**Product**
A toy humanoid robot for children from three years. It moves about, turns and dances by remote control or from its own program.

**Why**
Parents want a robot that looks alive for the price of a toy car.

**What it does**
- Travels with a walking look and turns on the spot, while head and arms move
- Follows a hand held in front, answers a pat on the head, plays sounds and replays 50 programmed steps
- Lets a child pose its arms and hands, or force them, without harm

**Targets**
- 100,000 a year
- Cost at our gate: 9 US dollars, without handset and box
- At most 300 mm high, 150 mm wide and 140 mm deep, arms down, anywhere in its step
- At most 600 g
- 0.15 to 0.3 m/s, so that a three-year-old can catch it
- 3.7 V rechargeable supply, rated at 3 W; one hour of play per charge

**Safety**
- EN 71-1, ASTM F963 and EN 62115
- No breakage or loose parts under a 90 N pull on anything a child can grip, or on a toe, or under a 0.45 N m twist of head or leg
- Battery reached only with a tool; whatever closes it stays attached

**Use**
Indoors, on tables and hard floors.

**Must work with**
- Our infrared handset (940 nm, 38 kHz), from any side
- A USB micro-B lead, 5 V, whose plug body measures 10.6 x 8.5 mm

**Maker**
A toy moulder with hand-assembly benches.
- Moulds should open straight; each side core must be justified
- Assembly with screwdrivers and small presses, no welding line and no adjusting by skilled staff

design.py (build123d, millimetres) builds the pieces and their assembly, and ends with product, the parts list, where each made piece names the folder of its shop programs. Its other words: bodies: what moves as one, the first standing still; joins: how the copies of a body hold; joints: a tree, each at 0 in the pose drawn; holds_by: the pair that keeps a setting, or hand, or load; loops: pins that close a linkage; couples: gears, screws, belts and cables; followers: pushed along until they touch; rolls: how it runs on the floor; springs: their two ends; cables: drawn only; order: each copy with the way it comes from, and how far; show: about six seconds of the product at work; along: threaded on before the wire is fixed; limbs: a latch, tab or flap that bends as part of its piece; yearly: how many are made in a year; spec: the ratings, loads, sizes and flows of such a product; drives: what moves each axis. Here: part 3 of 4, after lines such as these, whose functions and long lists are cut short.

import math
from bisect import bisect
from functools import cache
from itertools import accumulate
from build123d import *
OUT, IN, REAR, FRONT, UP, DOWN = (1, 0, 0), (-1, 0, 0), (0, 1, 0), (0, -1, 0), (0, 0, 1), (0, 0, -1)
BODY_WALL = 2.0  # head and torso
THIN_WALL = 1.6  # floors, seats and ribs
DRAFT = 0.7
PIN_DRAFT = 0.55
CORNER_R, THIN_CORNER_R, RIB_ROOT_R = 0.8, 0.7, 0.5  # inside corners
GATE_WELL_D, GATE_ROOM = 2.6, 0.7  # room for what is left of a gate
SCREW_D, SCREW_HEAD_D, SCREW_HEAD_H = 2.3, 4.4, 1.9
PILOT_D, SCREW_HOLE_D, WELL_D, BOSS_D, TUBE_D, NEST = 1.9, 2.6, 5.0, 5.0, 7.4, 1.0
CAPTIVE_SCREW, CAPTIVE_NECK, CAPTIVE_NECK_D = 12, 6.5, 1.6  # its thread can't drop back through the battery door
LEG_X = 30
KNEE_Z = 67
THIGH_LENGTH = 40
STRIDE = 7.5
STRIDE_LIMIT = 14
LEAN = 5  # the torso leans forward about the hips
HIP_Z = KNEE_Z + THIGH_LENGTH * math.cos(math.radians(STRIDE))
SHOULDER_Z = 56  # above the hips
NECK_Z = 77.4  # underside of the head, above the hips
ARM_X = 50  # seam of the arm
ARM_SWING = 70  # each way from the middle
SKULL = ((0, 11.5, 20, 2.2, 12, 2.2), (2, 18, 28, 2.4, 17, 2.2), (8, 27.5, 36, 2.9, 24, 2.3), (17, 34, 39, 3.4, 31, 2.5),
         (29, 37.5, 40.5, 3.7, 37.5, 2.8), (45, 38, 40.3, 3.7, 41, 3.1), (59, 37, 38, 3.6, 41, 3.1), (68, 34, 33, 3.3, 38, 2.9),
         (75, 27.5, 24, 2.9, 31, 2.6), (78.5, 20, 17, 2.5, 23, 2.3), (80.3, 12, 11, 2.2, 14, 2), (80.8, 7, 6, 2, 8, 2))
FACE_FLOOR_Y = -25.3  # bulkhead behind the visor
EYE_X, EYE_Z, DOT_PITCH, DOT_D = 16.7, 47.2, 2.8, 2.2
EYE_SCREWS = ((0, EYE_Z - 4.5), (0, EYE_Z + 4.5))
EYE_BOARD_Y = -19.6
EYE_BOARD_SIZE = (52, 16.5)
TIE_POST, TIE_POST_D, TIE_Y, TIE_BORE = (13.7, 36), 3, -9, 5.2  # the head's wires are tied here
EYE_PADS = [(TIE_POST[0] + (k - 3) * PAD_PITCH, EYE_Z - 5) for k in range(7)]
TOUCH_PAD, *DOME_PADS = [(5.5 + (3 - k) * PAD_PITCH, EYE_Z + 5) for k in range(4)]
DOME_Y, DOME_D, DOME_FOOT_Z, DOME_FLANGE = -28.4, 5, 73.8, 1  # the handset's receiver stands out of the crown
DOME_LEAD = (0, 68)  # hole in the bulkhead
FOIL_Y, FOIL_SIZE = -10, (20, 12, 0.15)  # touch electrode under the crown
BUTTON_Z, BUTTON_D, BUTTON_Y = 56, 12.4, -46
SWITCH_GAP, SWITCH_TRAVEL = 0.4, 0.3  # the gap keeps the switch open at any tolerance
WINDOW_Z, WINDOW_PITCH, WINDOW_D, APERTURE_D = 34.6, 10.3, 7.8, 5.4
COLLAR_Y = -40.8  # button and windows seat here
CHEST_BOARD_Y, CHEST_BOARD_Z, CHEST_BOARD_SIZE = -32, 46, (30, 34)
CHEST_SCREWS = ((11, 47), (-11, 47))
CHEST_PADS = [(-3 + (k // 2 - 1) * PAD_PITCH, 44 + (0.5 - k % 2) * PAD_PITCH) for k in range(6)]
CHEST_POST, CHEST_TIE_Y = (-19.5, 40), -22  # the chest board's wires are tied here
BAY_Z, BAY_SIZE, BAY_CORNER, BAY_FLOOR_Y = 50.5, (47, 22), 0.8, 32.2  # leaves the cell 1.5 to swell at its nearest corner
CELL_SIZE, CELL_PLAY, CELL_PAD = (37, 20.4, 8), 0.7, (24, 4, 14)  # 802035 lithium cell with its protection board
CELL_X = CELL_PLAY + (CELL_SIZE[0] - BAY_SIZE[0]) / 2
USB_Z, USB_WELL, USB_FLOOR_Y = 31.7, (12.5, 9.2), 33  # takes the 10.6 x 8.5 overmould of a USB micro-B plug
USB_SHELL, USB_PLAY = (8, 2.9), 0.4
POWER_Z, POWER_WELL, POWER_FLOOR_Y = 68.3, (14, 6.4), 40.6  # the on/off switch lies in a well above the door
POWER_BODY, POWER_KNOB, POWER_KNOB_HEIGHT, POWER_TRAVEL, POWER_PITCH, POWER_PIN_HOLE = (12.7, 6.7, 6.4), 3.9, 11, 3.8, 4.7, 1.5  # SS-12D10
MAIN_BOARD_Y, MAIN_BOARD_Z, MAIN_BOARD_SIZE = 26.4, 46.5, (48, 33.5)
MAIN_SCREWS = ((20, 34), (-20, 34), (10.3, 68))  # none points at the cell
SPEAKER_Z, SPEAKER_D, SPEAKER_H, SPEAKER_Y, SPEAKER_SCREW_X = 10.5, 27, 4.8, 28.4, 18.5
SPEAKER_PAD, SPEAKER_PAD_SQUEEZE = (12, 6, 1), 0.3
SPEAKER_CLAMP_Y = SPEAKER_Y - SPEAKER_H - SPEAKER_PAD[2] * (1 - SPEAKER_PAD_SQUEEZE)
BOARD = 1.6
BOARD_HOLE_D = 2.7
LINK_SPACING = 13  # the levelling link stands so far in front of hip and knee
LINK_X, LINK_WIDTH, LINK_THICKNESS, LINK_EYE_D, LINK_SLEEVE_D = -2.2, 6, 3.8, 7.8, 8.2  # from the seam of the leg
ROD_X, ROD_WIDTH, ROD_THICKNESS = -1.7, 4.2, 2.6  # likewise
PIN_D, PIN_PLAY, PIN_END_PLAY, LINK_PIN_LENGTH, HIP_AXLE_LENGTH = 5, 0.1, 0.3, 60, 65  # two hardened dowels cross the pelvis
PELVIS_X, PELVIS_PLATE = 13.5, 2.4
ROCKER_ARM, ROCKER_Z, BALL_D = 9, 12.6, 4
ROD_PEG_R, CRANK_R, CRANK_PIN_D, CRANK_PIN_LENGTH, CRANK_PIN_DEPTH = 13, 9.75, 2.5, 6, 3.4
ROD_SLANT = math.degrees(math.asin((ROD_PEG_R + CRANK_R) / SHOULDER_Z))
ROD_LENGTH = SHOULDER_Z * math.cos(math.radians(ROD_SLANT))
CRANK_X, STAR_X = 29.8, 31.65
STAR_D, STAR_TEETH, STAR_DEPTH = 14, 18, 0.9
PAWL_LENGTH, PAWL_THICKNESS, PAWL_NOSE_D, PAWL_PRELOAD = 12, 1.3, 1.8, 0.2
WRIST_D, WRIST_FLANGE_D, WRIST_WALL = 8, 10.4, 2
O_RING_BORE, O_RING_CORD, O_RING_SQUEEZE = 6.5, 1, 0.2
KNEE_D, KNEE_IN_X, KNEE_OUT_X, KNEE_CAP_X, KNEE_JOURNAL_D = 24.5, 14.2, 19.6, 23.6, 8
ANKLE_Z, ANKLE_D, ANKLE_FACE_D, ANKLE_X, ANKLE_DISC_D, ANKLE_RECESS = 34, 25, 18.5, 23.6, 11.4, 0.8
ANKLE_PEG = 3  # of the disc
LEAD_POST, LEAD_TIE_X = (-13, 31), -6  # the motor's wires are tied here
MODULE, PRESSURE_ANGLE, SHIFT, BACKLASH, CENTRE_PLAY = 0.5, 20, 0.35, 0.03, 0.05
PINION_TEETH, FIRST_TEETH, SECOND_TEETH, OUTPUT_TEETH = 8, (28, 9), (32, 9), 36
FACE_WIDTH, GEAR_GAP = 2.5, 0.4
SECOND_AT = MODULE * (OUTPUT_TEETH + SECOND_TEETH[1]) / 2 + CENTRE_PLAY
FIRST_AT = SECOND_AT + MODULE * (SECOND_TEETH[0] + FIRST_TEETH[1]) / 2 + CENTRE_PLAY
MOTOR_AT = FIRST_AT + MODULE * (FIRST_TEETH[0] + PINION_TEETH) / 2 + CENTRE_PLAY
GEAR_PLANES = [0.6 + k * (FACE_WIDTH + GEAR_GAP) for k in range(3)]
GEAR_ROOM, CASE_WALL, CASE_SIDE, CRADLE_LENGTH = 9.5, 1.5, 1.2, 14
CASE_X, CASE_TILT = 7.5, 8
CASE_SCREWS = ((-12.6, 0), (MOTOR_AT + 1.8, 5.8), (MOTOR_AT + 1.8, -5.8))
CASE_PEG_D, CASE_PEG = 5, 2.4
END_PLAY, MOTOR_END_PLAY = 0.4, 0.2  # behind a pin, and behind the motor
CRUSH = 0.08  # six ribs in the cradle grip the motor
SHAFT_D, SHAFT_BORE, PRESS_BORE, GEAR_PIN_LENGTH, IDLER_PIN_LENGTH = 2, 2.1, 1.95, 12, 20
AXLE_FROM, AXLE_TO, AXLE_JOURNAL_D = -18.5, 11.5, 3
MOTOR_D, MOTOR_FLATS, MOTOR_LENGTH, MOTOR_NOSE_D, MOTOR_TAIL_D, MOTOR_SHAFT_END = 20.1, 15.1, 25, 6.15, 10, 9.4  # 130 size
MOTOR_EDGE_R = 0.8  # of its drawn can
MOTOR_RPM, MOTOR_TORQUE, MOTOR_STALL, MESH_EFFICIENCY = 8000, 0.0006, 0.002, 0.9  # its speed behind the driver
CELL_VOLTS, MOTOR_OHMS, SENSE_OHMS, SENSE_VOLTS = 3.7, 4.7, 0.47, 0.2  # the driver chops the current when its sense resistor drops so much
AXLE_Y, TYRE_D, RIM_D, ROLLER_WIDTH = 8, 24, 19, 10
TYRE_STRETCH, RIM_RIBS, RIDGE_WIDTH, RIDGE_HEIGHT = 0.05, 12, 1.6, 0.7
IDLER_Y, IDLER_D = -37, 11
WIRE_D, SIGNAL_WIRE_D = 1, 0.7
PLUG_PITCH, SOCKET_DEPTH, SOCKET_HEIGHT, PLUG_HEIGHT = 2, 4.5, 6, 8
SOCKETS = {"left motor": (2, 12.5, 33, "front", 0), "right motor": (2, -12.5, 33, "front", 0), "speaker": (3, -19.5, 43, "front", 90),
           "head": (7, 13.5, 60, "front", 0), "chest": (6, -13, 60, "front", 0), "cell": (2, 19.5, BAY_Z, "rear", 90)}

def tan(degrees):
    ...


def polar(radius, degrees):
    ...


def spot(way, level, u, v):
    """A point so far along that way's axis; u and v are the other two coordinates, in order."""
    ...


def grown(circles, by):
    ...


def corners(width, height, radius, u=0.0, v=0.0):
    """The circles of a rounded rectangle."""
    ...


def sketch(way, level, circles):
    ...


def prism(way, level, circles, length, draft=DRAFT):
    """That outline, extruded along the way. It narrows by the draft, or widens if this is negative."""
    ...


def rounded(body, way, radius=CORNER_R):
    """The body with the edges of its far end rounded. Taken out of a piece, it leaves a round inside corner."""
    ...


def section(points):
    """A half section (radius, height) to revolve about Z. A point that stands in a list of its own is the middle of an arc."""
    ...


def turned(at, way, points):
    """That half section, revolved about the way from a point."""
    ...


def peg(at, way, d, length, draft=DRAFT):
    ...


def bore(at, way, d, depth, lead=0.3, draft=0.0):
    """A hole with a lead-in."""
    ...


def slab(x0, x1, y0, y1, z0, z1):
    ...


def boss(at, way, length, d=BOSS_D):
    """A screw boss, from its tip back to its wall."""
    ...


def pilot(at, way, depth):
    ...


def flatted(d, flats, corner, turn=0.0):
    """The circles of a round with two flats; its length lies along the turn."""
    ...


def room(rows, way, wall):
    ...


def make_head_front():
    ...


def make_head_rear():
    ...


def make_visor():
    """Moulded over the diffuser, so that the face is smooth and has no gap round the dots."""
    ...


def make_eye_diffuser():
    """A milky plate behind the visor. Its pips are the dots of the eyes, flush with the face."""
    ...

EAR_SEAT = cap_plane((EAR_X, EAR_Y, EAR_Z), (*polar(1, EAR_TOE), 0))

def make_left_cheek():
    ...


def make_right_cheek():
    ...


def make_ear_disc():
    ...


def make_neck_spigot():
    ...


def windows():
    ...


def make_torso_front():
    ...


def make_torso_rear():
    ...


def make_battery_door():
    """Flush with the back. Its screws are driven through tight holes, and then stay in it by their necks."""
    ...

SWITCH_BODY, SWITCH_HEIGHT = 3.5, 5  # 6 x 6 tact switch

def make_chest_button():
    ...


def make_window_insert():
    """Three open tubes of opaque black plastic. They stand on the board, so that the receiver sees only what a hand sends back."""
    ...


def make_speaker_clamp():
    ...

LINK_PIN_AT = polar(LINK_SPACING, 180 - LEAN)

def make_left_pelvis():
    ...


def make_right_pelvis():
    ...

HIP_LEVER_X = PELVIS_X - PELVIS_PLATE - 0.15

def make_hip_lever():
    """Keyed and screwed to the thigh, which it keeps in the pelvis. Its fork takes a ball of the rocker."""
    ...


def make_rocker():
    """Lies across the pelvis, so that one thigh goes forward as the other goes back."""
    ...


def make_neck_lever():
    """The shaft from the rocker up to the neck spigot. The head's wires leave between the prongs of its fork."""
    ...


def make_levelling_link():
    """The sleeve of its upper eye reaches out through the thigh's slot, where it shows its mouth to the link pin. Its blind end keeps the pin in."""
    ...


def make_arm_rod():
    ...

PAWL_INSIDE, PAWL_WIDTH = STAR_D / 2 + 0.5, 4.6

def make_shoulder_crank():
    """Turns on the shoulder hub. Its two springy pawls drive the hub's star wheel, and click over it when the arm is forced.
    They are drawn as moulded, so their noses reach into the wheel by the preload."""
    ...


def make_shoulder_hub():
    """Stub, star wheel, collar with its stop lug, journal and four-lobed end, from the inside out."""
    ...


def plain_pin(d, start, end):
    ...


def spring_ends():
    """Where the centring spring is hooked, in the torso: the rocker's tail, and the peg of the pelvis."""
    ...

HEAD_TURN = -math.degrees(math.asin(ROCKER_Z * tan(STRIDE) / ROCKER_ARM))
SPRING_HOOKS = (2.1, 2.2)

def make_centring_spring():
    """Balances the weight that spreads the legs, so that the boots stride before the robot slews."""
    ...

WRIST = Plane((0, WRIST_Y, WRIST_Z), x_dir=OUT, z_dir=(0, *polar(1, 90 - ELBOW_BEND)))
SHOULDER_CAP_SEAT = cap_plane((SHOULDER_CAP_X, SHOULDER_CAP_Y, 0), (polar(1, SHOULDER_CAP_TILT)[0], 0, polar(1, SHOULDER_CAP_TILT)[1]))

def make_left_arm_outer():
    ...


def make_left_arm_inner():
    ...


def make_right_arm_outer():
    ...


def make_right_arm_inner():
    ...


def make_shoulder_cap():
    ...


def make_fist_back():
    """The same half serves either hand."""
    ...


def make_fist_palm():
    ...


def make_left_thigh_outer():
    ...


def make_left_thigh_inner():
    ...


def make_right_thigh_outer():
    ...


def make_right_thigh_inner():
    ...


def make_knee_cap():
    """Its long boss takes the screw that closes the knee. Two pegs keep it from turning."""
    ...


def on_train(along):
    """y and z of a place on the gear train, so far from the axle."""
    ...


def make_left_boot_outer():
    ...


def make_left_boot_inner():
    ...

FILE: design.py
def make_right_boot_outer():
    return mirror(make_left_boot_outer(), Plane.YZ)


def make_right_boot_inner():
    return mirror(make_left_boot_inner(), Plane.YZ)


def make_ankle_disc():
    r = ANKLE_DISC_D / 2
    with BuildPart() as disc:
        revolve(section([(0, -ANKLE_PEG), (1.2, -ANKLE_PEG), (1.5, 0.3 - ANKLE_PEG), (1.5, 0), (r, 0), (r, ANKLE_RECESS), (r - 0.3, 1.1), (0, 1.2)]), Axis.Z)
    return disc.part


# ================================================================ foot drive
# The gearcase lies along X, from the axle to the motor; Z points to its cover. Gears, pins and axle run in grease.
def gear_outline(teeth, shift, level):
    """An involute spur gear with a tooth on +X."""
    angle = math.radians(PRESSURE_ANGLE)
    pitch = MODULE * teeth / 2
    base, tip, root = pitch * math.cos(angle), pitch + MODULE * (1 + shift - 0.08 * (shift > 0)), pitch - MODULE * (1.25 - shift)
    involute = lambda a: math.tan(a) - a
    thickness = MODULE * (math.pi / 2 + 2 * shift * math.tan(angle)) - BACKLASH
    half = lambda r: math.degrees(thickness / (2 * pitch) + involute(angle) - involute(math.acos(min(base / r, 1))))
    start = max(base, root)
    radii = [start + (tip - start) * t for t in (0, 0.15, 0.4, 0.7, 1)]
    at = lambda r, a: (*polar(r, a), level)
    edges = []
    for k in range(teeth):
        a, following = k * 360 / teeth, (k + 1) * 360 / teeth
        edges += [Edge.make_spline([at(r, a - half(r)) for r in radii]), Edge.make_line(at(tip, a - half(tip)), at(tip, a + half(tip))),
                  Edge.make_spline([at(r, a + half(r)) for r in radii[::-1]])]
        ends = at(start, a + half(start)), at(start, following - half(start))
        edges.append(Edge.make_three_point_arc(ends[0], at(root, (a + following) / 2), ends[1]) if start - root > 0.02 else Edge.make_line(*ends))
    return Face(Wire(edges))


PINION_Z = GEAR_PLANES[0] - GEAR_GAP / 2
PINION_DEPTH = MOTOR_SHAFT_END - CASE_WALL - PINION_Z


def make_motor_pinion():
    """Its blind hub stops on the end of the motor's shaft."""
    teeth = FACE_WIDTH + GEAR_GAP
    with BuildPart() as pinion:
        extrude(gear_outline(PINION_TEETH, SHIFT, 0), amount=teeth, dir=UP)
        add(peg((0, 0, teeth), UP, 3.4, PINION_DEPTH + 1 - teeth, PIN_DRAFT))
        add(bore((0, 0, 0), UP, PRESS_BORE, PINION_DEPTH, 0.25), mode=Mode.SUBTRACT)
    return pinion.part


def compound_gear(teeth, pinion_width):
    with BuildPart() as gear:
        extrude(gear_outline(teeth[0], -SHIFT, 0), amount=FACE_WIDTH, dir=UP)
        extrude(gear_outline(teeth[1], SHIFT, FACE_WIDTH), amount=pinion_width, dir=UP)
        add(peg((0, 0, 0), DOWN, 4.2, GEAR_GAP, 0))
        add(bore((0, 0, -GEAR_GAP), UP, SHAFT_BORE, 8, 0.2), mode=Mode.SUBTRACT)
    return gear.part


def make_first_gear():
    return compound_gear(FIRST_TEETH, FACE_WIDTH + GEAR_GAP + 0.2)


def make_second_gear():
    return compound_gear(SECOND_TEETH, FACE_WIDTH + 2 * GEAR_GAP)


OUTPUT_HUB, OUTPUT_GATE_R, OUTPUT_GATE_WELL = 3.2, 5, 0.3


def make_output_gear():
    """Its gate is sunk in the web, which a boss of the cover keeps clear."""
    with BuildPart() as gear:
        extrude(gear_outline(OUTPUT_TEETH, -SHIFT, 0), amount=FACE_WIDTH, dir=UP)
        add(peg((0, 0, 0), DOWN, 5, OUTPUT_HUB))
        add(bore((0, 0, -OUTPUT_HUB), UP, PRESS_BORE, 8, 0.2), mode=Mode.SUBTRACT)
        add(peg((OUTPUT_GATE_R, 0, FACE_WIDTH), DOWN, GATE_WELL_D, OUTPUT_GATE_WELL, 30), mode=Mode.SUBTRACT)
    return gear.part


def case_outline():
    wheel = (0, 0, MODULE * (OUTPUT_TEETH / 2 + 1 - SHIFT) + GEAR_GAP + CASE_SIDE + 0.1)
    rear, left, right = ((u, v, 3.3) for u, v in CASE_SCREWS)
    return [rear, wheel, right, left, wheel]


def motor_outline(play=0.0):
    """The can of a 130-size motor."""
    return grown(flatted(MOTOR_D, MOTOR_FLATS, 1.5), play)


GEAR_PINS = ((FIRST_AT, -1), (SECOND_AT, -0.5))


def make_gearcase():
    motor, rib = Pos(MOTOR_AT, 0, 0), 0.6
    along, across = MOTOR_D / 2 + rib - CRUSH, MOTOR_FLATS / 2 + rib - CRUSH
    with BuildPart() as case:
        add(prism(UP, -CASE_WALL, case_outline(), CASE_WALL + GEAR_ROOM))
        add(rounded(prism(UP, 0, grown(case_outline(), -CASE_SIDE - 0.15), GEAR_ROOM + 1, -DRAFT), DOWN, THIN_CORNER_R), mode=Mode.SUBTRACT)
        add(prism(DOWN, -0.02, motor_outline(1.5), CASE_WALL + CRADLE_LENGTH).moved(motor))
        add(rounded(prism(DOWN, -CASE_WALL, motor_outline(0.1), CRADLE_LENGTH + 1, -PIN_DRAFT), UP, THIN_CORNER_R).moved(motor), mode=Mode.SUBTRACT)
        add([peg((MOTOR_AT + u, v, 0.1 - CASE_WALL), DOWN, 2 * rib, CRADLE_LENGTH - 2, PIN_DRAFT)
             for u, v in ((along, 0), (-along, 0), *((a, b) for a in (4, -4) for b in (across, -across)))])
        add([boss((u, v, GEAR_ROOM), DOWN, GEAR_ROOM + 0.5, BOSS_D - 0.3) for u, v in CASE_SCREWS])
        add([peg((0, 0, -0.5), UP, AXLE_JOURNAL_D + 2.6, GEAR_PLANES[2] - OUTPUT_HUB + 0.35), peg((SECOND_AT, 0, -0.5), UP, 4.4, GEAR_PLANES[1] - GEAR_GAP + 0.35)])
        add([pilot((u, v, GEAR_ROOM), DOWN, GEAR_ROOM) for u, v in CASE_SCREWS], mode=Mode.SUBTRACT)
        add([bore((0, 0, -CASE_WALL), UP, AXLE_JOURNAL_D + 0.1, 6, 0.2), peg((MOTOR_AT, 0, -2), UP, MOTOR_NOSE_D + 0.1, 2.3, 0)], mode=Mode.SUBTRACT)
        # the second pin stands in a blind hole, the first on a ledge over the motor
        add([*(peg((u, 0, foot), UP, SHAFT_D + 0.04, 5, 0) for u, foot in GEAR_PINS), peg((FIRST_AT, 0, -CASE_WALL - 0.1), UP, 1.2, 1, 0)], mode=Mode.SUBTRACT)
    return case.part


def make_gear_cover():
    """The axle's bore is open, so that an anvil backs the axle when the roller is pressed on."""
    first_top = GEAR_PLANES[0] + 2 * FACE_WIDTH + GEAR_GAP + 0.35
    with BuildPart() as cover:
        extrude(sketch(UP, GEAR_ROOM, grown(case_outline(), -0.14)), amount=CASE_WALL, dir=UP)
        add([turned((u, 0, GEAR_ROOM + CASE_WALL), UP, [(0, -0.5), (CASE_PEG_D / 2, -0.5), (CASE_PEG_D / 2, CASE_PEG - 0.4), (CASE_PEG_D / 2 - 0.4, CASE_PEG), (0, CASE_PEG)])
             for u in (0, FIRST_AT, SECOND_AT)])
        add([peg((FIRST_AT, 0, GEAR_ROOM + 0.5), DOWN, 4.4, GEAR_ROOM + 0.5 - first_top), peg((0, 0, GEAR_ROOM), DOWN, CASE_PEG_D, GEAR_GAP, 0)])
        add([bore((0, 0, GEAR_ROOM - GEAR_GAP), UP, SHAFT_BORE, GEAR_GAP + CASE_WALL + CASE_PEG + 0.5, 0.2), bore((SECOND_AT, 0, GEAR_ROOM), UP, SHAFT_D + 0.04, GEAR_PINS[1][1] + GEAR_PIN_LENGTH + END_PLAY - GEAR_ROOM, 0.2),
             bore((FIRST_AT, 0, first_top), UP, SHAFT_D + 0.04, GEAR_PINS[0][1] + GEAR_PIN_LENGTH + END_PLAY - first_top, 0.2)], mode=Mode.SUBTRACT)
        add([peg((u, v, GEAR_ROOM - 1), UP, SCREW_HOLE_D, 4, 0) for u, v in CASE_SCREWS], mode=Mode.SUBTRACT)
    return cover.part


def make_drive_axle():
    """Roller and output gear are pressed up to the shoulders of its journal, whose bearing lets the knurls pass. They are drawn plain"""
    r, journal, low, high = SHAFT_D / 2, AXLE_JOURNAL_D / 2, ROLLER_WIDTH / 2 + 0.6 - CASE_X, GEAR_PLANES[2] - OUTPUT_HUB
    with BuildPart() as axle:
        revolve(section([(0, AXLE_FROM), (r - 0.2, AXLE_FROM), (r, AXLE_FROM + 0.2), (r, low - 0.15), (r + 0.15, low), (journal - 0.1, low + 0.02), (journal, low + 0.2),
                         (journal, high - 0.2), (journal - 0.1, high - 0.02), (r + 0.15, high), (r, high + 0.15), (r, AXLE_TO - 0.2), (r - 0.2, AXLE_TO), (0, AXLE_TO)]), Axis.Z)
    return axle.part


def both_ways(half):
    """A section that is the same on both sides of Z = 0, from its upper half."""
    return [*((r, -z) for r, z in half[::-1]), *half]


def make_drive_roller():
    """It grips the axle's knurl with the outer half of its hub. A ridge round its rim keeps the tyre in the middle, and ribs bite into it."""
    half, r, ridge, web = ROLLER_WIDTH / 2, RIM_D / 2, RIDGE_WIDTH / 2, THIN_WALL / 2
    with BuildPart() as roller:
        revolve(section(both_ways([(r + RIDGE_HEIGHT, ridge - 0.3), (r + 0.04, ridge), (r - 0.04, half - 0.3), (r - 0.3, half), (r - 1.4, half), (r - 1.5, web),
                                   (2.3, web), (2.2, half + 0.6), (0, half + 0.6)])), Axis.Z)
        fillet([edge for edge in roller.edges().filter_by(GeomType.CIRCLE).filter_by_position(Axis.Z, -web - 0.1, web + 0.1) if edge.radius < r], CORNER_R)
        with PolarLocations(r - 0.2, RIM_RIBS):
            add(turned((0, 0, 0), UP, both_ways([(0.6, 0.2), (0.5, half - 0.7), (0, half - 0.7)])))
        add([bore((0, 0, half + 0.6), DOWN, PRESS_BORE, half + 0.8, 0.2), peg((0, 0, 0.8), DOWN, SHAFT_D + 0.15, half + 2, -1)], mode=Mode.SUBTRACT)
    return roller.part


TYRE_WIDTH = ROLLER_WIDTH - 0.6


def make_tyre():
    """Drawn as moulded; stretched over the rim, it is about 0.6 larger"""
    half, r, inside, ridge = TYRE_WIDTH / 2, TYRE_D / 2, RIM_D / 2 * (1 - TYRE_STRETCH), RIDGE_WIDTH / 2
    with BuildPart() as tyre:
        revolve(section(both_ways([(r, half - 0.6), (r - 0.6, half), (inside, half), (inside, ridge + 0.3), (inside + RIDGE_HEIGHT, ridge - 0.1)])), Axis.Z)
    return tyre.part


def make_idler_roller():
    half, r = ROLLER_WIDTH / 2, IDLER_D / 2
    with BuildPart() as roller:
        revolve(section([(0, -half), (2.05, -half), (2.1, -1), (r - 1.5, -1), (r - 1.4, 0.3 - half), (r - 0.4, 0.3 - half), [(r - 0.15, -half / 2)], (r, 0), [(r - 0.15, half / 2)],
                         (r - 0.4, half - 0.3), (r - 1.4, half - 0.3), (r - 1.5, 1), (2.1, 1), (2.05, half), (0, half)]), Axis.Z)
        add(bore((0, 0, half), DOWN, SHAFT_BORE + 0.05, 12, 0.15), mode=Mode.SUBTRACT)
    return roller.part


# ================================================================ boards
def board_blank(outline, holes):
    with BuildPart() as board:
        extrude(sketch(UP, 0, outline), amount=BOARD, dir=UP)
        with Locations(*((u, v, BOARD) for u, v in holes)):
            Hole(BOARD_HOLE_D / 2)
    return board.part


def main_outline():
    """A rectangle, with a tab below for the charging socket and one above for the on/off switch."""
    edge, low, high = MAIN_BOARD_SIZE[1] / 2 + 1, USB_Z - MAIN_BOARD_Z - 3.9, POWER_Z - MAIN_BOARD_Z + 3.3
    a, b, c, e = corners(*MAIN_BOARD_SIZE, 1)
    return [a, (-13, -edge, -1), (-10, low, 1), (10, low, 1), (13, -edge, -1), b, c, (14.6, edge, -1), (12.6, high, 1), (-12.6, high, 1), (-14.6, edge, -1), e]


MAIN_HOLES = [(x, z - MAIN_BOARD_Z) for x, z in MAIN_SCREWS]
CHEST_HOLES = [(x, z - CHEST_BOARD_Z) for x, z in CHEST_SCREWS]
EYE_HOLES = [(x, z - EYE_Z) for x, z in EYE_SCREWS]


def make_main_board():
    with BuildPart() as board:
        add(board_blank(main_outline(), MAIN_HOLES))
        with Locations((0, POWER_Z - MAIN_BOARD_Z, BOARD)), GridLocations(POWER_PITCH, 0, 3, 1):
            Hole(POWER_PIN_HOLE / 2)
    return board.part


def make_chest_board():
    return board_blank(corners(*CHEST_BOARD_SIZE, 1), CHEST_HOLES)


def make_eye_board():
    return board_blank(corners(*EYE_BOARD_SIZE, 1), EYE_HOLES)


# ================================================================ bought parts
@cache
def make_screw(length, neck=0.0):
    r = SCREW_D / 2
    shank = [(r, -neck), (CAPTIVE_NECK_D / 2, -neck), (CAPTIVE_NECK_D / 2, 0)] if neck else [(r, 0)]
    with BuildPart() as screw:
        revolve(section([(0, -length), (0.25, -length), (r, 1.84 - length), *shank, (SCREW_HEAD_D / 2, 0), (SCREW_HEAD_D / 2, 1.1), (1.45, SCREW_HEAD_H), (0, SCREW_HEAD_H)]), Axis.Z)
        with Locations((0, 0, SCREW_HEAD_H)):
            Box(2.2, 0.5, 2, mode=Mode.SUBTRACT)
            Box(0.5, 2.2, 2, mode=Mode.SUBTRACT)
    return screw.part


def make_dowel(d, length):
    return plain_pin(d, 0, length)


MOTOR_TAB = (3.5, MOTOR_FLATS / 2 + 2, 2 - MOTOR_LENGTH)


def make_motor():
    with BuildPart() as motor:
        extrude(sketch(DOWN, 0, motor_outline()), amount=MOTOR_LENGTH, dir=DOWN)
        fillet(motor.edges().group_by(Axis.Z)[-1], MOTOR_EDGE_R)
        add([peg((0, 0, 0), UP, MOTOR_NOSE_D, 1.7, 0), peg((0, 0, -MOTOR_LENGTH), DOWN, MOTOR_TAIL_D, 2.3, 0)])
        add([slab(side * MOTOR_TAB[0] - 0.2, side * MOTOR_TAB[0] + 0.2, 7, MOTOR_TAB[1], MOTOR_TAB[2] - 1, MOTOR_TAB[2] + 1) for side in (1, -1)])
        add(peg((0, 0, 2), DOWN, SHAFT_D + 0.06, MOTOR_LENGTH + 3, 0), mode=Mode.SUBTRACT)
    return motor.part


def make_motor_shaft():
    return plain_pin(SHAFT_D, -MOTOR_LENGTH - 0.9, MOTOR_SHAFT_END)


def make_motor_capacitor():
    """A ceramic disc across the motor's tabs."""
    with BuildPart() as capacitor:
        Cylinder(2, 1.4, rotation=(90, 0, 0))
        Cylinder(0.25, 2 * MOTOR_TAB[0] - 0.4, rotation=(0, 90, 0))
    return capacitor.part

def make_o_ring():
    """Rubs in the wrist, so that the fist stays as it is turned."""
    with BuildPart() as ring:
        Torus((O_RING_BORE + O_RING_CORD) / 2, O_RING_CORD / 2)
    return ring.part


def make_cable_tie():
    with BuildPart() as tie:
        with BuildSketch():
            Circle(TIE_BORE / 2 + 0.8)
            with Locations((0, -TIE_BORE / 2 - 2)):
                Rectangle(3, 3)
            Circle(TIE_BORE / 2, mode=Mode.SUBTRACT)
        extrude(amount=0.9, both=True)
    return tie.part


def make_cell():
    with BuildPart() as cell:
        Box(CELL_SIZE[0], CELL_SIZE[2], CELL_SIZE[1])
        fillet(cell.edges().filter_by(Axis.X), 2)
    return cell.part


def make_pad(size):
    with BuildPart() as pad:
        Box(*size)
    return pad.part


def make_speaker():
    """Its cone faces -Z, from z = 0."""
    with BuildPart() as speaker:
        revolve(section([(0, 1.2), (5, 1.2), (SPEAKER_D / 2 - 1.5, 0.4), (SPEAKER_D / 2 - 1.5, 0), (SPEAKER_D / 2, 0), (SPEAKER_D / 2, 2), (8, 2.8), (7.5, SPEAKER_H), (0, SPEAKER_H)]), Axis.Z)
        add(slab(-4, 4, 8.5, 11.5, 2, 3))
    return speaker.part


def make_switch():
    with BuildPart() as switch:
        Box(6, 6, SWITCH_BODY, align=(Align.CENTER, Align.CENTER, Align.MIN))
        add(peg((0, 0, SWITCH_BODY - 1 - SWITCH_TRAVEL), UP, 3.6, 3, 0), mode=Mode.SUBTRACT)
    return switch.part


def make_switch_plunger():
    return peg((0, 0, SWITCH_BODY - 1), UP, 3.5, SWITCH_HEIGHT - SWITCH_BODY + 1, 0)


def make_power_switch():
    with BuildPart() as switch:
        Box(*POWER_BODY, align=(Align.CENTER, Align.CENTER, Align.MIN))
        with Locations((0, 0, POWER_BODY[2])):
            Box(POWER_KNOB + POWER_TRAVEL, POWER_KNOB + 0.1, 6, mode=Mode.SUBTRACT)
    return switch.part


def make_power_knob():
    with BuildPart() as knob:
        with Locations((0, 0, POWER_BODY[2] - 3)):
            Box(POWER_KNOB, POWER_KNOB, POWER_KNOB_HEIGHT + 3, align=(Align.CENTER, Align.CENTER, Align.MIN))
    return knob.part


def make_round_package():
    """The 5 mm package of the infrared emitters and of the receiver on the crown."""
    r = DOME_D / 2
    with BuildPart() as package:
        revolve(section([(0, 0), (r + 0.4, 0), (r + 0.4, DOME_FLANGE), (r, DOME_FLANGE), (r, 6.1), [(1.77, 7.87)], (0, 8.6)]), Axis.Z)
    return package.part


def make_touch_foil():
    """Stuck under the crown; it feels a hand through the shell."""
    width, depth, thickness = FOIL_SIZE
    with BuildPart() as foil:
        add(room(SKULL, FRONT, BODY_WALL) & prism(UP, 70, corners(width, depth, 1, 0, FOIL_Y), 12, 0))
        add(room(SKULL, FRONT, BODY_WALL).moved(Pos(0, 0, -thickness)), mode=Mode.SUBTRACT)
    return foil.part


def make_receiver():
    with BuildPart() as receiver:
        revolve(section([(0, 1), (1.8, 1), (1.8, 2.2), [(1.27, 3.47)], (0, 4)]), Axis.Z)
        Box(5, 4, 2, align=(Align.CENTER, Align.CENTER, Align.MIN))
    return receiver.part


@cache
def make_socket(ways):
    width = PLUG_PITCH * ways + 1.9
    with BuildPart() as socket:
        Box(width, SOCKET_DEPTH, SOCKET_HEIGHT, align=(Align.CENTER, Align.CENTER, Align.MIN))
        add([slab(0.5 - width / 2, width / 2 - 0.5, -1.75, 1.75, 1.5, 7), slab(-0.7, 0.7, 1, 3, 2.5, 7)], mode=Mode.SUBTRACT)
    return socket.part


@cache
def make_plug(ways):
    """With a rib that keys it."""
    width = PLUG_PITCH * ways + 1.8
    with BuildPart() as plug:
        add([slab(0.43 - width / 2, width / 2 - 0.43, -1.77, 1.77, 1.5, SOCKET_HEIGHT + 0.5), slab(-0.6, 0.6, 1, 2.25, 2.6, SOCKET_HEIGHT + 0.5),
             slab(-width / 2, width / 2, -2.25, 2.25, SOCKET_HEIGHT + 0.1, PLUG_HEIGHT)])
    return plug.part


def make_charging_socket():
    """USB micro-B, upright; its mouth is 6.9 x 1.85."""
    with BuildPart() as socket:
        extrude(sketch(UP, 0, corners(*USB_SHELL, 0.7)), amount=USB_FLOOR_Y - MAIN_BOARD_Y, dir=UP)
        extrude(sketch(UP, 1.5, corners(6.9, 1.85, 0.4)), amount=6, dir=UP, mode=Mode.SUBTRACT)
        add(slab(-2.5, 2.5, 0, 0.6, 1, 5))
    return socket.part


# ================================================================ places
SIDES = {"left": 1, "right": -1}
TORSO_AT = Pos(0, 0, HIP_Z) * Rot(LEAN, 0, 0)
NECK_AT = TORSO_AT * Rot(0, 0, HEAD_TURN)
HEAD_AT = NECK_AT * Pos(0, 0, NECK_Z)
FACING_FRONT = Rot(90, 0, 0)


def frame(at, z, x=None):
    return (Plane(at, x_dir=x, z_dir=z) if x else Plane(at, z_dir=z)).location


def sided(s, v):
    """A point or way of the left side, on side s."""
    x, y, z = v
    return s * x, y, z


def rod_foot(stride):
    """y and z in the torso of the peg that the thigh lifts its rod by."""
    return polar(ROD_PEG_R, ROD_SLANT + stride)


def crank_angle(stride):
    y, z = rod_foot(stride)
    reach = math.hypot(y, z - SHOULDER_Z)
    return math.degrees(math.atan2(z - SHOULDER_Z, y) - math.acos((reach ** 2 + CRANK_R ** 2 - ROD_LENGTH ** 2) / (2 * reach * CRANK_R))) % 360


def arm_angle(s):
    return crank_angle(s * STRIDE) - 180 - ROD_SLANT + s * 180 / STAR_TEETH


def boot_at(s):
    return Pos(s * LEG_X, s * THIGH_LENGTH * math.sin(math.radians(STRIDE)), 0)


def thigh_at(s):
    return boot_at(s) * Pos(0, 0, KNEE_Z) * Rot(s * STRIDE, 0, 0)


def link_at(s):
    return boot_at(s) * frame((s * LINK_X, -LINK_SPACING, KNEE_Z), sided(s, IN), (0, *polar(1, 90 + s * STRIDE)))


def hip_lever_at(s):
    return TORSO_AT * Rot(s * STRIDE, 0, 0) * frame((s * HIP_LEVER_X, 0, 0), sided(s, IN), (0, -s, 0))


def rod_at(s):
    (y0, z0), (y1, z1) = rod_foot(s * STRIDE), polar(CRANK_R, crank_angle(s * STRIDE))
    return TORSO_AT * frame((s * (LEG_X + ROD_X), y0, z0), OUT, (0, y1 - y0, z1 + SHOULDER_Z - z0))


def crank_at(s):
    return TORSO_AT * frame((s * CRANK_X, 0, SHOULDER_Z), sided(s, OUT), (0, *polar(1, crank_angle(s * STRIDE))))


def arm_at(s):
    return TORSO_AT * Pos(s * ARM_X, 0, SHOULDER_Z) * Rot(arm_angle(s), 0, 0)


def hub_at(s):
    return arm_at(s) * frame((s * (STAR_X - ARM_X), 0, 0), sided(s, OUT), (0, *polar(s, ROD_SLANT)))


def fist_at(s):
    return arm_at(s) * frame(WRIST.origin, WRIST.z_dir, sided(s, OUT))


def cap_at(s, seat):
    return frame(sided(s, seat.origin), sided(s, seat.z_dir), sided(s, seat.x_dir))


def ear_at(s):
    return HEAD_AT * cap_at(s, EAR_SEAT)


def shoulder_cap_at(s):
    return arm_at(s) * cap_at(s, SHOULDER_CAP_SEAT)


def case_at(s):
    return boot_at(s) * frame((s * CASE_X, *on_train(0)), sided(s, OUT), (0, *polar(1, 180 - CASE_TILT)))


def motor_at(s):
    """Its tabs point up on either side."""
    return case_at(s) * Pos(MOTOR_AT, 0, -CASE_WALL) * Rot(0, 0, 90 + 90 * s)


def capacitor_at(s):
    return motor_at(s) * Pos(0, MOTOR_TAB[1] - 0.9, MOTOR_TAB[2])


def idler_at(s):
    return boot_at(s) * frame((0, IDLER_Y, IDLER_D / 2), OUT)


def socket_at(name):
    _, x, z, face, turn = SOCKETS[name]
    return TORSO_AT * (Pos(x, MAIN_BOARD_Y - BOARD, z) * FACING_FRONT if face == "front" else Pos(x, MAIN_BOARD_Y, z) * Rot(-90, 0, 0)) * Rot(0, 0, turn)


def sockets(ways):
    return [name for name, socket in SOCKETS.items() if socket[0] == ways]


def on_chest_board(x, z):
    return TORSO_AT * Pos(x, CHEST_BOARD_Y - BOARD, z) * FACING_FRONT


TIE_LIFT = (TIE_BORE - TIE_POST_D) / 2 - 0.04  # the wires lie on top of the post
TIE_AT = HEAD_AT * Pos(TIE_POST[0], TIE_Y, TIE_POST[1] + TIE_LIFT) * FACING_FRONT
CHEST_TIE_AT = TORSO_AT * Pos(CHEST_POST[0], CHEST_TIE_Y, CHEST_POST[1] + TIE_LIFT) * FACING_FRONT
POWER_AT = TORSO_AT * Pos(0, MAIN_BOARD_Y, POWER_Z) * Rot(-90, 0, 0)
DOME_AT = HEAD_AT * Pos(0, DOME_Y, DOME_FOOT_Z)


def lead_tie_at(s):
    return boot_at(s) * frame((s * LEAD_TIE_X, LEAD_POST[0], LEAD_POST[1] + TIE_LIFT), OUT, REAR)


def spring_at():
    start, end = spring_ends()
    way = (end - start).normalized()
    return TORSO_AT * frame(start + way * SPRING_HOOKS[0], way)


def screws(length, place, way, joints, wall=THIN_WALL, neck=0.0):
    """A screw through that wall at each joint. The way points from its tip to its head."""
    return [place * frame(Vector(at) + Vector(way) * wall, way) * make_screw(length, neck) for at in joints]


def each_side(copies):
    return [copy for s in SIDES.values() for copy in copies(s)]


# ================================================================ helpers for the product's description
def point(place, at=(0, 0, 0)):
    return [round(c, 3) for c in (place * Pos(at)).position]


def heading(place, way):
    return [round(c, 5) for c in ((place * Pos(way)).position - place.position).normalized()]


def numbered(name, count):
    return [f"{name}-{k + 1}" for k in range(count)]


def of_side(side, *names, each=1):
    """That side's copies of pieces that both sides have; the left ones are numbered first."""
    first = each * (side == "right")
    return [f"{name}-{first + k + 1}" for name in names for k in range(each)]


def halves(side, limb):
    return [f"{side.title()} {limb} {half}-1" for half in ("outer", "inner")]


def made(material, finish, *names):
    return {name: {"folder": name.lower().replace(" ", "_"), "material": material, "finish": finish} for name in names}


def bought(what, finish, material, **grams):
    return {name.replace("_", " "): {"bought": what, "finish": finish, "material": material, "grams": mass} for name, mass in grams.items()}


def hinge(name, on, moves, place, at, axis, **more):
    return {"name": name, "type": "hinge", "on": on, "moves": moves, "at": point(place, at), "axis": heading(place, axis), **more}


def key_slide(name, y, travel, holds_by):
    return {"name": name, "type": "slide", "on": "torso", "moves": name, "at": point(TORSO_AT, (0, y, BUTTON_Z)), "axis": heading(TORSO_AT, REAR),
            "range": [0, travel], "holds_by": holds_by}


def put(copies, place=None, way=None, travel=0):
    step = {"put": [copies] if isinstance(copies, str) else copies}
    return {**step, "from": heading(place, way), "travel": travel} if way else step


def group(name, *steps):
    return {"group": name, "steps": list(steps)}


def via(body, place, at, way):
    return [body, point(place, at), heading(place, way)]


def into_plug(name, pin=0):
    return via("torso", socket_at(name), (pin * PLUG_PITCH / 2, 0, PLUG_HEIGHT), DOWN)


def twin_lead(way_of):
    """A red and a black wire, side by side."""
    return [{"d": WIRE_D, "finish": f"{colour} plastic", "through": way_of(k)} for k, colour in ((1, "red"), (-1, "black"))]


COLOURS = ("red", "black", "yellow", "green", "blue", "white", "orange")


def signal_wire(k, way):
    return {"d": SIGNAL_WIRE_D, "finish": f"{COLOURS[k]} plastic", "through": way}


def in_tie(k):
    """Where a wire lies on its post, counted from the middle of the bundle."""
    u, v = polar(TIE_POST_D / 2 + 0.55 * SIGNAL_WIRE_D, 90 - 22 * k)
    return u, v - TIE_LIFT, 0


def head_lead():
    """Seven wires from the eye board, through the tie, down the neck's bore and out beside the fork."""
    def way_of(k, pad):
        u = k * SIGNAL_WIRE_D * 1.1
        return [via("head", HEAD_AT, spot(REAR, EYE_BOARD_Y, *pad), REAR), via("head", TIE_AT, in_tie(k), DOWN), via("head", HEAD_AT, (7 + u, 3, 27), (-0.4, 0, -1)),
                via("head", HEAD_AT, (0, -u, 0), DOWN), via("torso", TORSO_AT, (7, -u, 65.2), (1, 0.1, -0.4)), via("torso", TORSO_AT, (14 + u, 6, 60.5), REAR), into_plug("head", 2 * k)]
    return [signal_wire(k, way_of(k - 3, pad)) for k, pad in enumerate(EYE_PADS)]


def crown_leads():
    """Three wires from the receiver on the crown, through the bulkhead, and one from the touch foil, to the eye board."""
    at = lambda where, way: via("head", HEAD_AT, where, way)
    wires = [[at(((1 - k) * 1.27, DOME_Y, DOME_FOOT_Z), DOWN), at((DOME_LEAD[0] + (1 - k) * 0.8, FACE_FLOOR_Y + 0.8, DOME_LEAD[1]), REAR),
              at((pad[0] - 2, -14.5, 60 - k), DOWN), at(spot(REAR, EYE_BOARD_Y, *pad), FRONT)] for k, pad in enumerate(DOME_PADS)]
    foil = make_touch_foil().faces().sort_by(SortBy.AREA)[-1].center()
    wires.append([at(foil, DOWN), at((TOUCH_PAD[0] - 2, -11.5, 61), DOWN), at(spot(REAR, EYE_BOARD_Y, *TOUCH_PAD), FRONT)])
    return [signal_wire(k, way) for k, way in enumerate(wires)]


def chest_lead():
    """Six wires from the chest board, through their tie and round a loop of 70 mm, which lets the chest lie open while they are plugged in.
    Each pad goes to the plug's way of the same number."""
    def way_of(k, pad):
        u, at = k * SIGNAL_WIRE_D * 1.2, lambda where, way: via("torso", TORSO_AT, where, way)
        return [at(spot(REAR, CHEST_BOARD_Y, *pad), REAR), at((-12, -27.5, 43 - u), IN), via("torso", CHEST_TIE_AT, in_tie(k), DOWN), at((-14, -12 - u, 36.5), (1, 0, -0.6)),
                at((2, -14 - u, 33.5), OUT), at((15, -16 - u, 44), UP), at((0, -15 - u, 55), IN), at((-13 - u, -2, 57), REAR), into_plug("chest", -2 * k)]
    return [signal_wire(k, way_of(2.5 - k, pad)) for k, pad in enumerate(CHEST_PADS)]


def cell_lead():
    """It lies in a loop beside the cell, so that the cell lifts out and leaves the whole bay to the fingers at its plug. Red is plus, on the plug's first, upper way."""
    at = lambda x, y, z, way: via("torso", TORSO_AT, (x, BAY_FLOOR_Y + y, BAY_Z + z), way)
    return twin_lead(lambda k: [at(CELL_X + CELL_SIZE[0] / 2, 5.5 - 0.55 * k, -8, OUT), at(22.5, 6.5 - 0.55 * k, 0, UP), at(19.5, 7 - 0.55 * k, 9.5, IN),
                                at(16.5, 7 - 0.55 * k, 5.5, DOWN), into_plug("cell", -k)])


def motor_lead(side):
    """From the motor's tabs through the tie and up the shin, between the link and the knee and hip, out of the thigh's crown and over the waist screw's tube."""
    s = SIDES[side]
    at = lambda body, place, where, way: via(body, place, sided(s, where), sided(s, way))
    boot, thigh, gap = (f"{side} boot", boot_at(s)), (f"{side} thigh", thigh_at(s)), WIRE_D * 0.6
    return twin_lead(lambda k: [via(boot[0], motor_at(s), (k * s * MOTOR_TAB[0], *MOTOR_TAB[1:]), REAR),
                                at(*boot, (-15, -20.5 + 2 * k, 28.5), (0.4, 0.5, 0.7)), at(*boot, (-11, -15.6 + k * gap, 33), (0.7, 0.6, 0.3)),
                                via(boot[0], lead_tie_at(s), (k * gap, 1.3, 0), (0, 0, s)), at(*boot, (-0.5, -10.5 + k * gap, 41), (0, 0.3, 1)),
                                at(*boot, (LINK_X - k * gap, -LINK_SPACING / 2, KNEE_Z - 4), UP), at(*thigh, (LINK_X - k * gap, -LINK_SPACING / 2, 12), UP),
                                at(*thigh, (-6 - k * gap, -LINK_SPACING / 2, THIGH_LENGTH), UP), at(*thigh, (-5 - k * gap, -2.8, 57), UP),
                                at("torso", TORSO_AT, (21 - k * gap, 1 + k * gap, 33 - k * gap), (-0.8, 0.5, 0.3)), into_plug(f"{side} motor", -k * s)])


def limb_bodies(side):
    mine = lambda *names, each=1: of_side(side, *names, each=each)
    return {f"{side} thigh": halves(side, "thigh") + mine("Knee cap", "Knee screw", "Thigh screw", "Hip lever") + mine("Hip screw", each=2),
            f"{side} boot": (halves(side, "boot") + mine("Ankle disc", "Gearcase", "Gear cover", "Motor", "Motor capacitor", "Lead tie", "Idler pin")
                             + mine("Gear pin", each=2) + mine("Gearcase screw", each=3) + mine("Boot screw", each=4)),
            f"{side} wheel": mine("Drive axle", "Drive roller", "Tyre", "Output gear"),
            f"{side} second gear": mine("Second gear"),
            f"{side} first gear": mine("First gear"),
            f"{side} rotor": mine("Motor shaft", "Motor pinion"),
            f"{side} idler": mine("Idler roller"),
            f"{side} link": mine("Levelling link"),
            f"{side} rod": mine("Arm rod"),
            f"{side} crank": mine("Shoulder crank", "Crank pin"),
            f"{side} arm": halves(side, "arm") + mine("Shoulder cap", "Cap screw", "Shoulder hub") + mine("Hub screw", "Arm screw", each=2),
            f"{side} fist": mine("Fist back", "Fist palm", "Wrist O-ring")}


def limb_joins(side):
    pair = lambda a, b, how: [*of_side(side, a, b), how]
    outer, inner = halves(side, "boot")
    return [pair("Motor pinion", "Motor shaft", "press"), pair("Output gear", "Drive axle", "press"), pair("Drive roller", "Drive axle", "press"),
            pair("Tyre", "Drive roller", "press"),  # stretched on
            pair("Motor", "Gearcase", "press"), pair("Crank pin", "Shoulder crank", "press"),
            pair("Motor capacitor", "Motor", "solder"), pair("Fist palm", "Fist back", "glue"),
            [*of_side(side, "Ankle disc"), outer, "glue"], [*of_side(side, "Lead tie"), inner, "tie"]]


def swing(s, turn=1):
    """How far a thigh may turn each way from where it stands."""
    return sorted(turn * (limit - s * STRIDE) for limit in (-STRIDE_LIMIT, STRIDE_LIMIT))


def limb_joints(side):
    s, (hub, o_ring) = SIDES[side], of_side(side, "Shoulder hub", "Wrist O-ring")
    named = lambda name, on, moves, *where, **more: hinge(f"{side} {name}", on if on == "torso" else f"{side} {on}", f"{side} {moves}", *where, **more)
    shoulder = (TORSO_AT, (s * CRANK_X, 0, SHOULDER_Z), OUT)
    return [named("hip", "torso", "thigh", TORSO_AT, (s * PELVIS_X, 0, 0), OUT, range=swing(s), holds_by="load"),
            named("knee", "thigh", "boot", thigh_at(s), (0, 0, 0), OUT, range=swing(s, -1)),
            named("link", "torso", "link", TORSO_AT, (s * (LEG_X + LINK_X), *LINK_PIN_AT), OUT),
            named("wheel", "boot", "wheel", case_at(s), (0, 0, -CASE_X), (0, 0, s)),
            named("second gear", "boot", "second gear", case_at(s), (SECOND_AT, 0, GEAR_PLANES[1]), (0, 0, s)),
            named("first gear", "boot", "first gear", case_at(s), (FIRST_AT, 0, GEAR_PLANES[0]), (0, 0, s)),
            named("rotor", "boot", "rotor", case_at(s), (MOTOR_AT, 0, 0), (0, 0, s)),
            named("idler", "boot", "idler", idler_at(s), (0, 0, 0), UP),
            named("rod", "thigh", "rod", rod_at(s), (0, 0, 0), UP),
            named("crank", "torso", "crank", *shoulder),
            named("shoulder", "crank", "arm", *shoulder, range=[k * ARM_SWING - ROD_SLANT - arm_angle(s) for k in (-1, 1)], holds_by=[f"{side} first pawl", hub]),
            named("wrist", "arm", "fist", fist_at(s), (0, 0, 0), UP, holds_by=[o_ring, halves(side, "arm")[0]])]


def limb_loops(side):
    s = SIDES[side]
    return [{"between": [f"{side} link", f"{side} boot"], "at": point(link_at(s)), "axis": OUT},
            {"between": [f"{side} rod", f"{side} crank"], "at": point(rod_at(s), (ROD_LENGTH, 0, 0)), "axis": OUT}]


STAGES = (("second gear", "wheel", OUTPUT_TEETH / SECOND_TEETH[1], "Second gear", "Output gear"),
          ("first gear", "second gear", SECOND_TEETH[0] / FIRST_TEETH[1], "First gear", "Second gear"),
          ("rotor", "first gear", FIRST_TEETH[0] / PINION_TEETH, "Motor pinion", "First gear"))
NECK_RATIO = round(math.degrees(math.asin(ROCKER_Z * tan(STRIDE_LIMIT) / ROCKER_ARM)) / STRIDE_LIMIT, 2)
REDUCTION = math.prod(stage[2] for stage in STAGES)


def gear_couples(side):
    return [{"follows": f"{side} {follows}", "drive": f"{side} {drive}", "ratio": -ratio, "between": of_side(side, *gears)} for follows, drive, ratio, *gears in STAGES]


def wheel_drive(side):
    gain, limit = REDUCTION * MESH_EFFICIENCY ** len(STAGES), SENSE_VOLTS / SENSE_OHMS / (CELL_VOLTS / MOTOR_OHMS)
    return {"joint": f"{side} wheel", "by": of_side(side, "Motor", "Motor shaft"), "rated": round(MOTOR_TORQUE * gain, 3), "peak": round(MOTOR_STALL * limit * gain, 3),
            "speed": round(MOTOR_RPM * 6 / REDUCTION)}


def pawls(side):
    reach, crank = PAWL_INSIDE + PAWL_THICKNESS + 0.2, crank_at(SIDES[side])
    return [{"name": f"{side} {name} pawl", "of": of_side(side, "Shoulder crank")[0], "axis": heading(crank, (0, 0, -k)), "range": [0, 6],
             "box": [[-2, min(k * 5.6, k * reach), -0.1], [PAWL_LENGTH - 0.1, max(k * 5.6, k * reach), PAWL_WIDTH + 0.1]],
             "at": point(crank, (PAWL_LENGTH - 0.1, k * (PAWL_INSIDE + PAWL_THICKNESS / 2), PAWL_WIDTH / 2))} for name, k in (("first", 1), ("second", -1))]


def leg_order(side):
    s, mine = SIDES[side], lambda *names, each=1: of_side(side, *names, each=each)
    case, thigh, inward, outward = case_at(s), thigh_at(s), sided(s, IN), sided(s, OUT)
    (boot_outer, boot_inner), (thigh_outer, thigh_inner) = halves(side, "boot"), halves(side, "thigh")
    return [group(f"{side} motor", put(mine("Motor", "Motor shaft")), put(mine("Motor pinion"), case, UP, 12), put(mine("Motor capacitor"), motor_at(s), REAR, 6)),
            group(f"{side} axle", put(mine("Drive axle")), put(mine("Output gear"), case, UP, 12)),
            group(f"{side} roller", put(mine("Drive roller")), put(mine("Tyre"), case, DOWN, 12)),
            group(f"{side} gearbox", put(mine("Gearcase")), put(f"@{side} motor", case, DOWN, 30), put(mine("Gear pin", each=2), case, UP, 14),
                  put(mine("First gear"), case, UP, 14), put(mine("Second gear"), case, UP, 12), put(f"@{side} axle", case, UP, 32),
                  put(mine("Gear cover"), case, UP, 10), put(mine("Gearcase screw", each=3), case, UP, 10), put(f"@{side} roller", case, DOWN, 22)),
            group(f"{side} boot inner", put(boot_inner), put(mine("Lead tie"), thigh, outward, 10)),  # tied round the wires just before the boot is shut
            group(f"{side} boot", put(boot_outer), put(f"@{side} gearbox", thigh, inward, 30), put(mine("Idler pin"), thigh, inward, 20),
                  put(mine("Idler roller"), thigh, inward, 20), put(mine("Levelling link"), thigh, inward, 10), put(f"@{side} boot inner", thigh, inward, 30),
                  put(mine("Boot screw", each=4), thigh, inward, 35), put(mine("Ankle disc"), thigh, outward, 8)),
            group(f"{side} leg", put(thigh_outer), put(f"@{side} boot", thigh, inward, 55), put(mine("Arm rod"), thigh, inward, 10), put(thigh_inner, thigh, inward, 35),
                  put(mine("Knee cap"), thigh, outward, 25), put(mine("Knee screw", "Thigh screw"), thigh, inward, 30),
                  put(f"{side.title()} pelvis-1", thigh, inward, 15), put(mine("Hip lever"), thigh, inward, 15), put(mine("Hip screw", each=2), thigh, inward, 15))]


def arm_order(side):
    s, mine = SIDES[side], lambda *names, each=1: of_side(side, *names, each=each)
    arm, inward, (outer, inner) = arm_at(s), sided(s, IN), halves(side, "arm")
    return [group(f"{side} fist", put(mine("Fist back")), put(mine("Fist palm"), arm, inward, 8), put(mine("Wrist O-ring"), fist_at(s), UP, 6)),
            group(f"{side} shoulder", put(inner), put(mine("Shoulder hub"), arm, inward, 10), put(mine("Hub screw", each=2), arm, sided(s, OUT), 14)),
            group(f"{side} arm", put(outer), put(mine("Shoulder cap"), shoulder_cap_at(s), UP, 8), put(mine("Cap screw"), shoulder_cap_at(s), DOWN, 15),
                  put(f"@{side} fist", arm, inward, 20), put(f"@{side} shoulder", arm, inward, 15), put(mine("Arm screw", each=2), arm, inward, 15),
                  put(mine("Shoulder crank"), arm, inward, 15))]


def both_sides(part):
    return [item for side in SIDES for item in part(side)]


if __name__ == "__main__":
    both = SIDES.values()
    ear_disc, shoulder_cap, knee_cap, ankle_disc = make_ear_disc(), make_shoulder_cap(), make_knee_cap(), make_ankle_disc()
    hip_lever, link, rod, crank, hub = make_hip_lever(), make_levelling_link(), make_arm_rod(), make_shoulder_crank(), make_shoulder_hub()
    fist_back, fist_palm, gearcase, gear_cover = make_fist_back(), make_fist_palm(), make_gearcase(), make_gear_cover()
    pinion, first_gear, second_gear, output_gear = make_motor_pinion(), make_first_gear(), make_second_gear(), make_output_gear()
    axle, roller, tyre, idler = make_drive_axle(), make_drive_roller(), make_tyre(), make_idler_roller()
    motor, motor_shaft, capacitor = make_motor(), make_motor_shaft(), make_motor_capacitor()
    package, tie, o_ring = make_round_package(), make_cable_tie(), make_o_ring()
    gear_pin, idler_pin, crank_pin = make_dowel(SHAFT_D, GEAR_PIN_LENGTH), make_dowel(SHAFT_D, IDLER_PIN_LENGTH), make_dowel(CRANK_PIN_D, CRANK_PIN_LENGTH)
    assembly = Compound(children=[
        HEAD_AT * make_head_front(),  # Head front-1
        HEAD_AT * make_head_rear(),  # Head rear-1
        HEAD_AT * make_visor(),  # Visor-1
        HEAD_AT * make_eye_diffuser(),  # Eye diffuser-1
        HEAD_AT * make_left_cheek(),  # Left cheek-1
        HEAD_AT * make_right_cheek(),  # Right cheek-1
        *[ear_at(s) * ear_disc for s in both],  # Ear disc
        DOME_AT * package,  # Crown receiver-1
        HEAD_AT * make_touch_foil(),  # Touch foil-1
        HEAD_AT * make_neck_spigot(),  # Neck spigot-1
        HEAD_AT * Pos(0, EYE_BOARD_Y, EYE_Z) * FACING_FRONT * make_eye_board(),  # Eye board-1
        TIE_AT * tie,  # Cable tie-1
        CHEST_TIE_AT * tie,  # Cable tie-2
        TORSO_AT * make_torso_front(),  # Torso front-1
        TORSO_AT * make_torso_rear(),  # Torso rear-1
        TORSO_AT * make_battery_door(),  # Battery door-1
        TORSO_AT * Pos(0, COLLAR_Y, BUTTON_Z) * FACING_FRONT * make_chest_button(),  # Chest button-1
        TORSO_AT * Pos(0, COLLAR_Y, WINDOW_Z) * FACING_FRONT * make_window_insert(),  # Window insert-1
        TORSO_AT * Pos(0, CHEST_BOARD_Y, CHEST_BOARD_Z) * FACING_FRONT * make_chest_board(),  # Chest board-1
        on_chest_board(0, BUTTON_Z) * make_switch(),  # Switch-1
        on_chest_board(0, BUTTON_Z) * make_switch_plunger(),  # Switch plunger-1
        *[on_chest_board(x, WINDOW_Z) * package for x in windows()[::2]],  # Infrared emitter
        on_chest_board(0, WINDOW_Z) * make_receiver(),  # Infrared receiver-1
        TORSO_AT * Pos(0, MAIN_BOARD_Y, MAIN_BOARD_Z) * FACING_FRONT * make_main_board(),  # Main board-1
        TORSO_AT * Pos(0, MAIN_BOARD_Y, USB_Z) * Rot(-90, 0, 0) * make_charging_socket(),  # Charging socket-1
        POWER_AT * make_power_switch(),  # Power switch-1
        POWER_AT * Pos(-POWER_TRAVEL / 2, 0, 0) * make_power_knob(),  # Power knob-1
        *[socket_at(name) * make_socket(2) for name in sockets(2)],  # Socket 2-way
        *[socket_at(name) * make_plug(2) for name in sockets(2)],  # Plug 2-way
        socket_at("speaker") * make_socket(3),  # Socket 3-way-1
        socket_at("speaker") * make_plug(3),  # Plug 3-way-1
        socket_at("head") * make_socket(7),  # Socket 7-way-1
        socket_at("head") * make_plug(7),  # Plug 7-way-1
        socket_at("chest") * make_socket(6),  # Socket 6-way-1
        socket_at("chest") * make_plug(6),  # Plug 6-way-1
        TORSO_AT * Pos(CELL_X, BAY_FLOOR_Y + CELL_SIZE[2] / 2, BAY_Z) * make_cell(),  # Cell-1
        TORSO_AT * Pos(CELL_X, BAY_FLOOR_Y + CELL_SIZE[2] + CELL_PAD[1] / 2, BAY_Z) * make_pad(CELL_PAD),  # Cell pad-1
        TORSO_AT * Pos(0, SPEAKER_Y, SPEAKER_Z) * FACING_FRONT * make_speaker(),  # Speaker-1
        TORSO_AT * Pos(0, SPEAKER_CLAMP_Y, SPEAKER_Z) * FACING_FRONT * make_speaker_clamp(),  # Speaker clamp-1
        TORSO_AT * Pos(0, SPEAKER_CLAMP_Y + SPEAKER_PAD[2] / 2, SPEAKER_Z) * FACING_FRONT * make_pad(SPEAKER_PAD),  # Speaker pad-1
        TORSO_AT * make_left_pelvis(),  # Left pelvis-1
        TORSO_AT * make_right_pelvis(),  # Right pelvis-1
        TORSO_AT * frame((-LINK_PIN_LENGTH / 2, *LINK_PIN_AT), OUT) * make_dowel(PIN_D, LINK_PIN_LENGTH),  # Link pin-1
        TORSO_AT * frame((-HIP_AXLE_LENGTH / 2, 0, 0), OUT) * make_dowel(PIN_D, HIP_AXLE_LENGTH),  # Hip axle-1
        NECK_AT * Pos(0, 0, ROCKER_Z) * make_rocker(),  # Rocker-1
        NECK_AT * make_neck_lever(),  # Neck lever-1
        spring_at() * make_centring_spring(),  # Centring spring-1
        *[hip_lever_at(s) * hip_lever for s in both],  # Hip lever
        *[link_at(s) * link for s in both],  # Levelling link
        *[rod_at(s) * rod for s in both],  # Arm rod
        *[crank_at(s) * crank for s in both],  # Shoulder crank
        *[crank_at(s) * Pos(CRANK_R, 0, CRANK_PIN_DEPTH - CRANK_PIN_LENGTH) * crank_pin for s in both],  # Crank pin
        *[hub_at(s) * hub for s in both],  # Shoulder hub
        arm_at(1) * make_left_arm_outer(),  # Left arm outer-1
        arm_at(1) * make_left_arm_inner(),  # Left arm inner-1
        arm_at(-1) * make_right_arm_outer(),  # Right arm outer-1
        arm_at(-1) * make_right_arm_inner(),  # Right arm inner-1
        *[shoulder_cap_at(s) * shoulder_cap for s in both],  # Shoulder cap
        *[fist_at(s) * fist_back for s in both],  # Fist back
        *[fist_at(s) * fist_palm for s in both],  # Fist palm
        *[fist_at(s) * Pos(0, 0, WRIST_WALL / 2) * o_ring for s in both],  # Wrist O-ring
        thigh_at(1) * make_left_thigh_outer(),  # Left thigh outer-1
        thigh_at(1) * make_left_thigh_inner(),  # Left thigh inner-1
        thigh_at(-1) * make_right_thigh_outer(),  # Right thigh outer-1
        thigh_at(-1) * make_right_thigh_inner(),  # Right thigh inner-1
        *[thigh_at(s) * frame((s * KNEE_OUT_X, 0, 0), sided(s, OUT), REAR) * knee_cap for s in both],  # Knee cap
        boot_at(1) * make_left_boot_outer(),  # Left boot outer-1
        boot_at(1) * make_left_boot_inner(),  # Left boot inner-1
        boot_at(-1) * make_right_boot_outer(),  # Right boot outer-1
        boot_at(-1) * make_right_boot_inner(),  # Right boot inner-1
        *[boot_at(s) * frame((s * (ANKLE_X - ANKLE_RECESS), 0, ANKLE_Z), sided(s, OUT)) * ankle_disc for s in both],  # Ankle disc
        *[case_at(s) * gearcase for s in both],  # Gearcase
        *[case_at(s) * gear_cover for s in both],  # Gear cover
        *[motor_at(s) * motor for s in both],  # Motor
        *[motor_at(s) * motor_shaft for s in both],  # Motor shaft
        *[capacitor_at(s) * capacitor for s in both],  # Motor capacitor
        *[lead_tie_at(s) * tie for s in both],  # Lead tie
        *[case_at(s) * Pos(MOTOR_AT, 0, PINION_Z) * Rot(0, 0, 180 / PINION_TEETH) * pinion for s in both],  # Motor pinion
        *[case_at(s) * Pos(FIRST_AT, 0, GEAR_PLANES[0]) * first_gear for s in both],  # First gear
        *[case_at(s) * Pos(SECOND_AT, 0, GEAR_PLANES[1]) * second_gear for s in both],  # Second gear
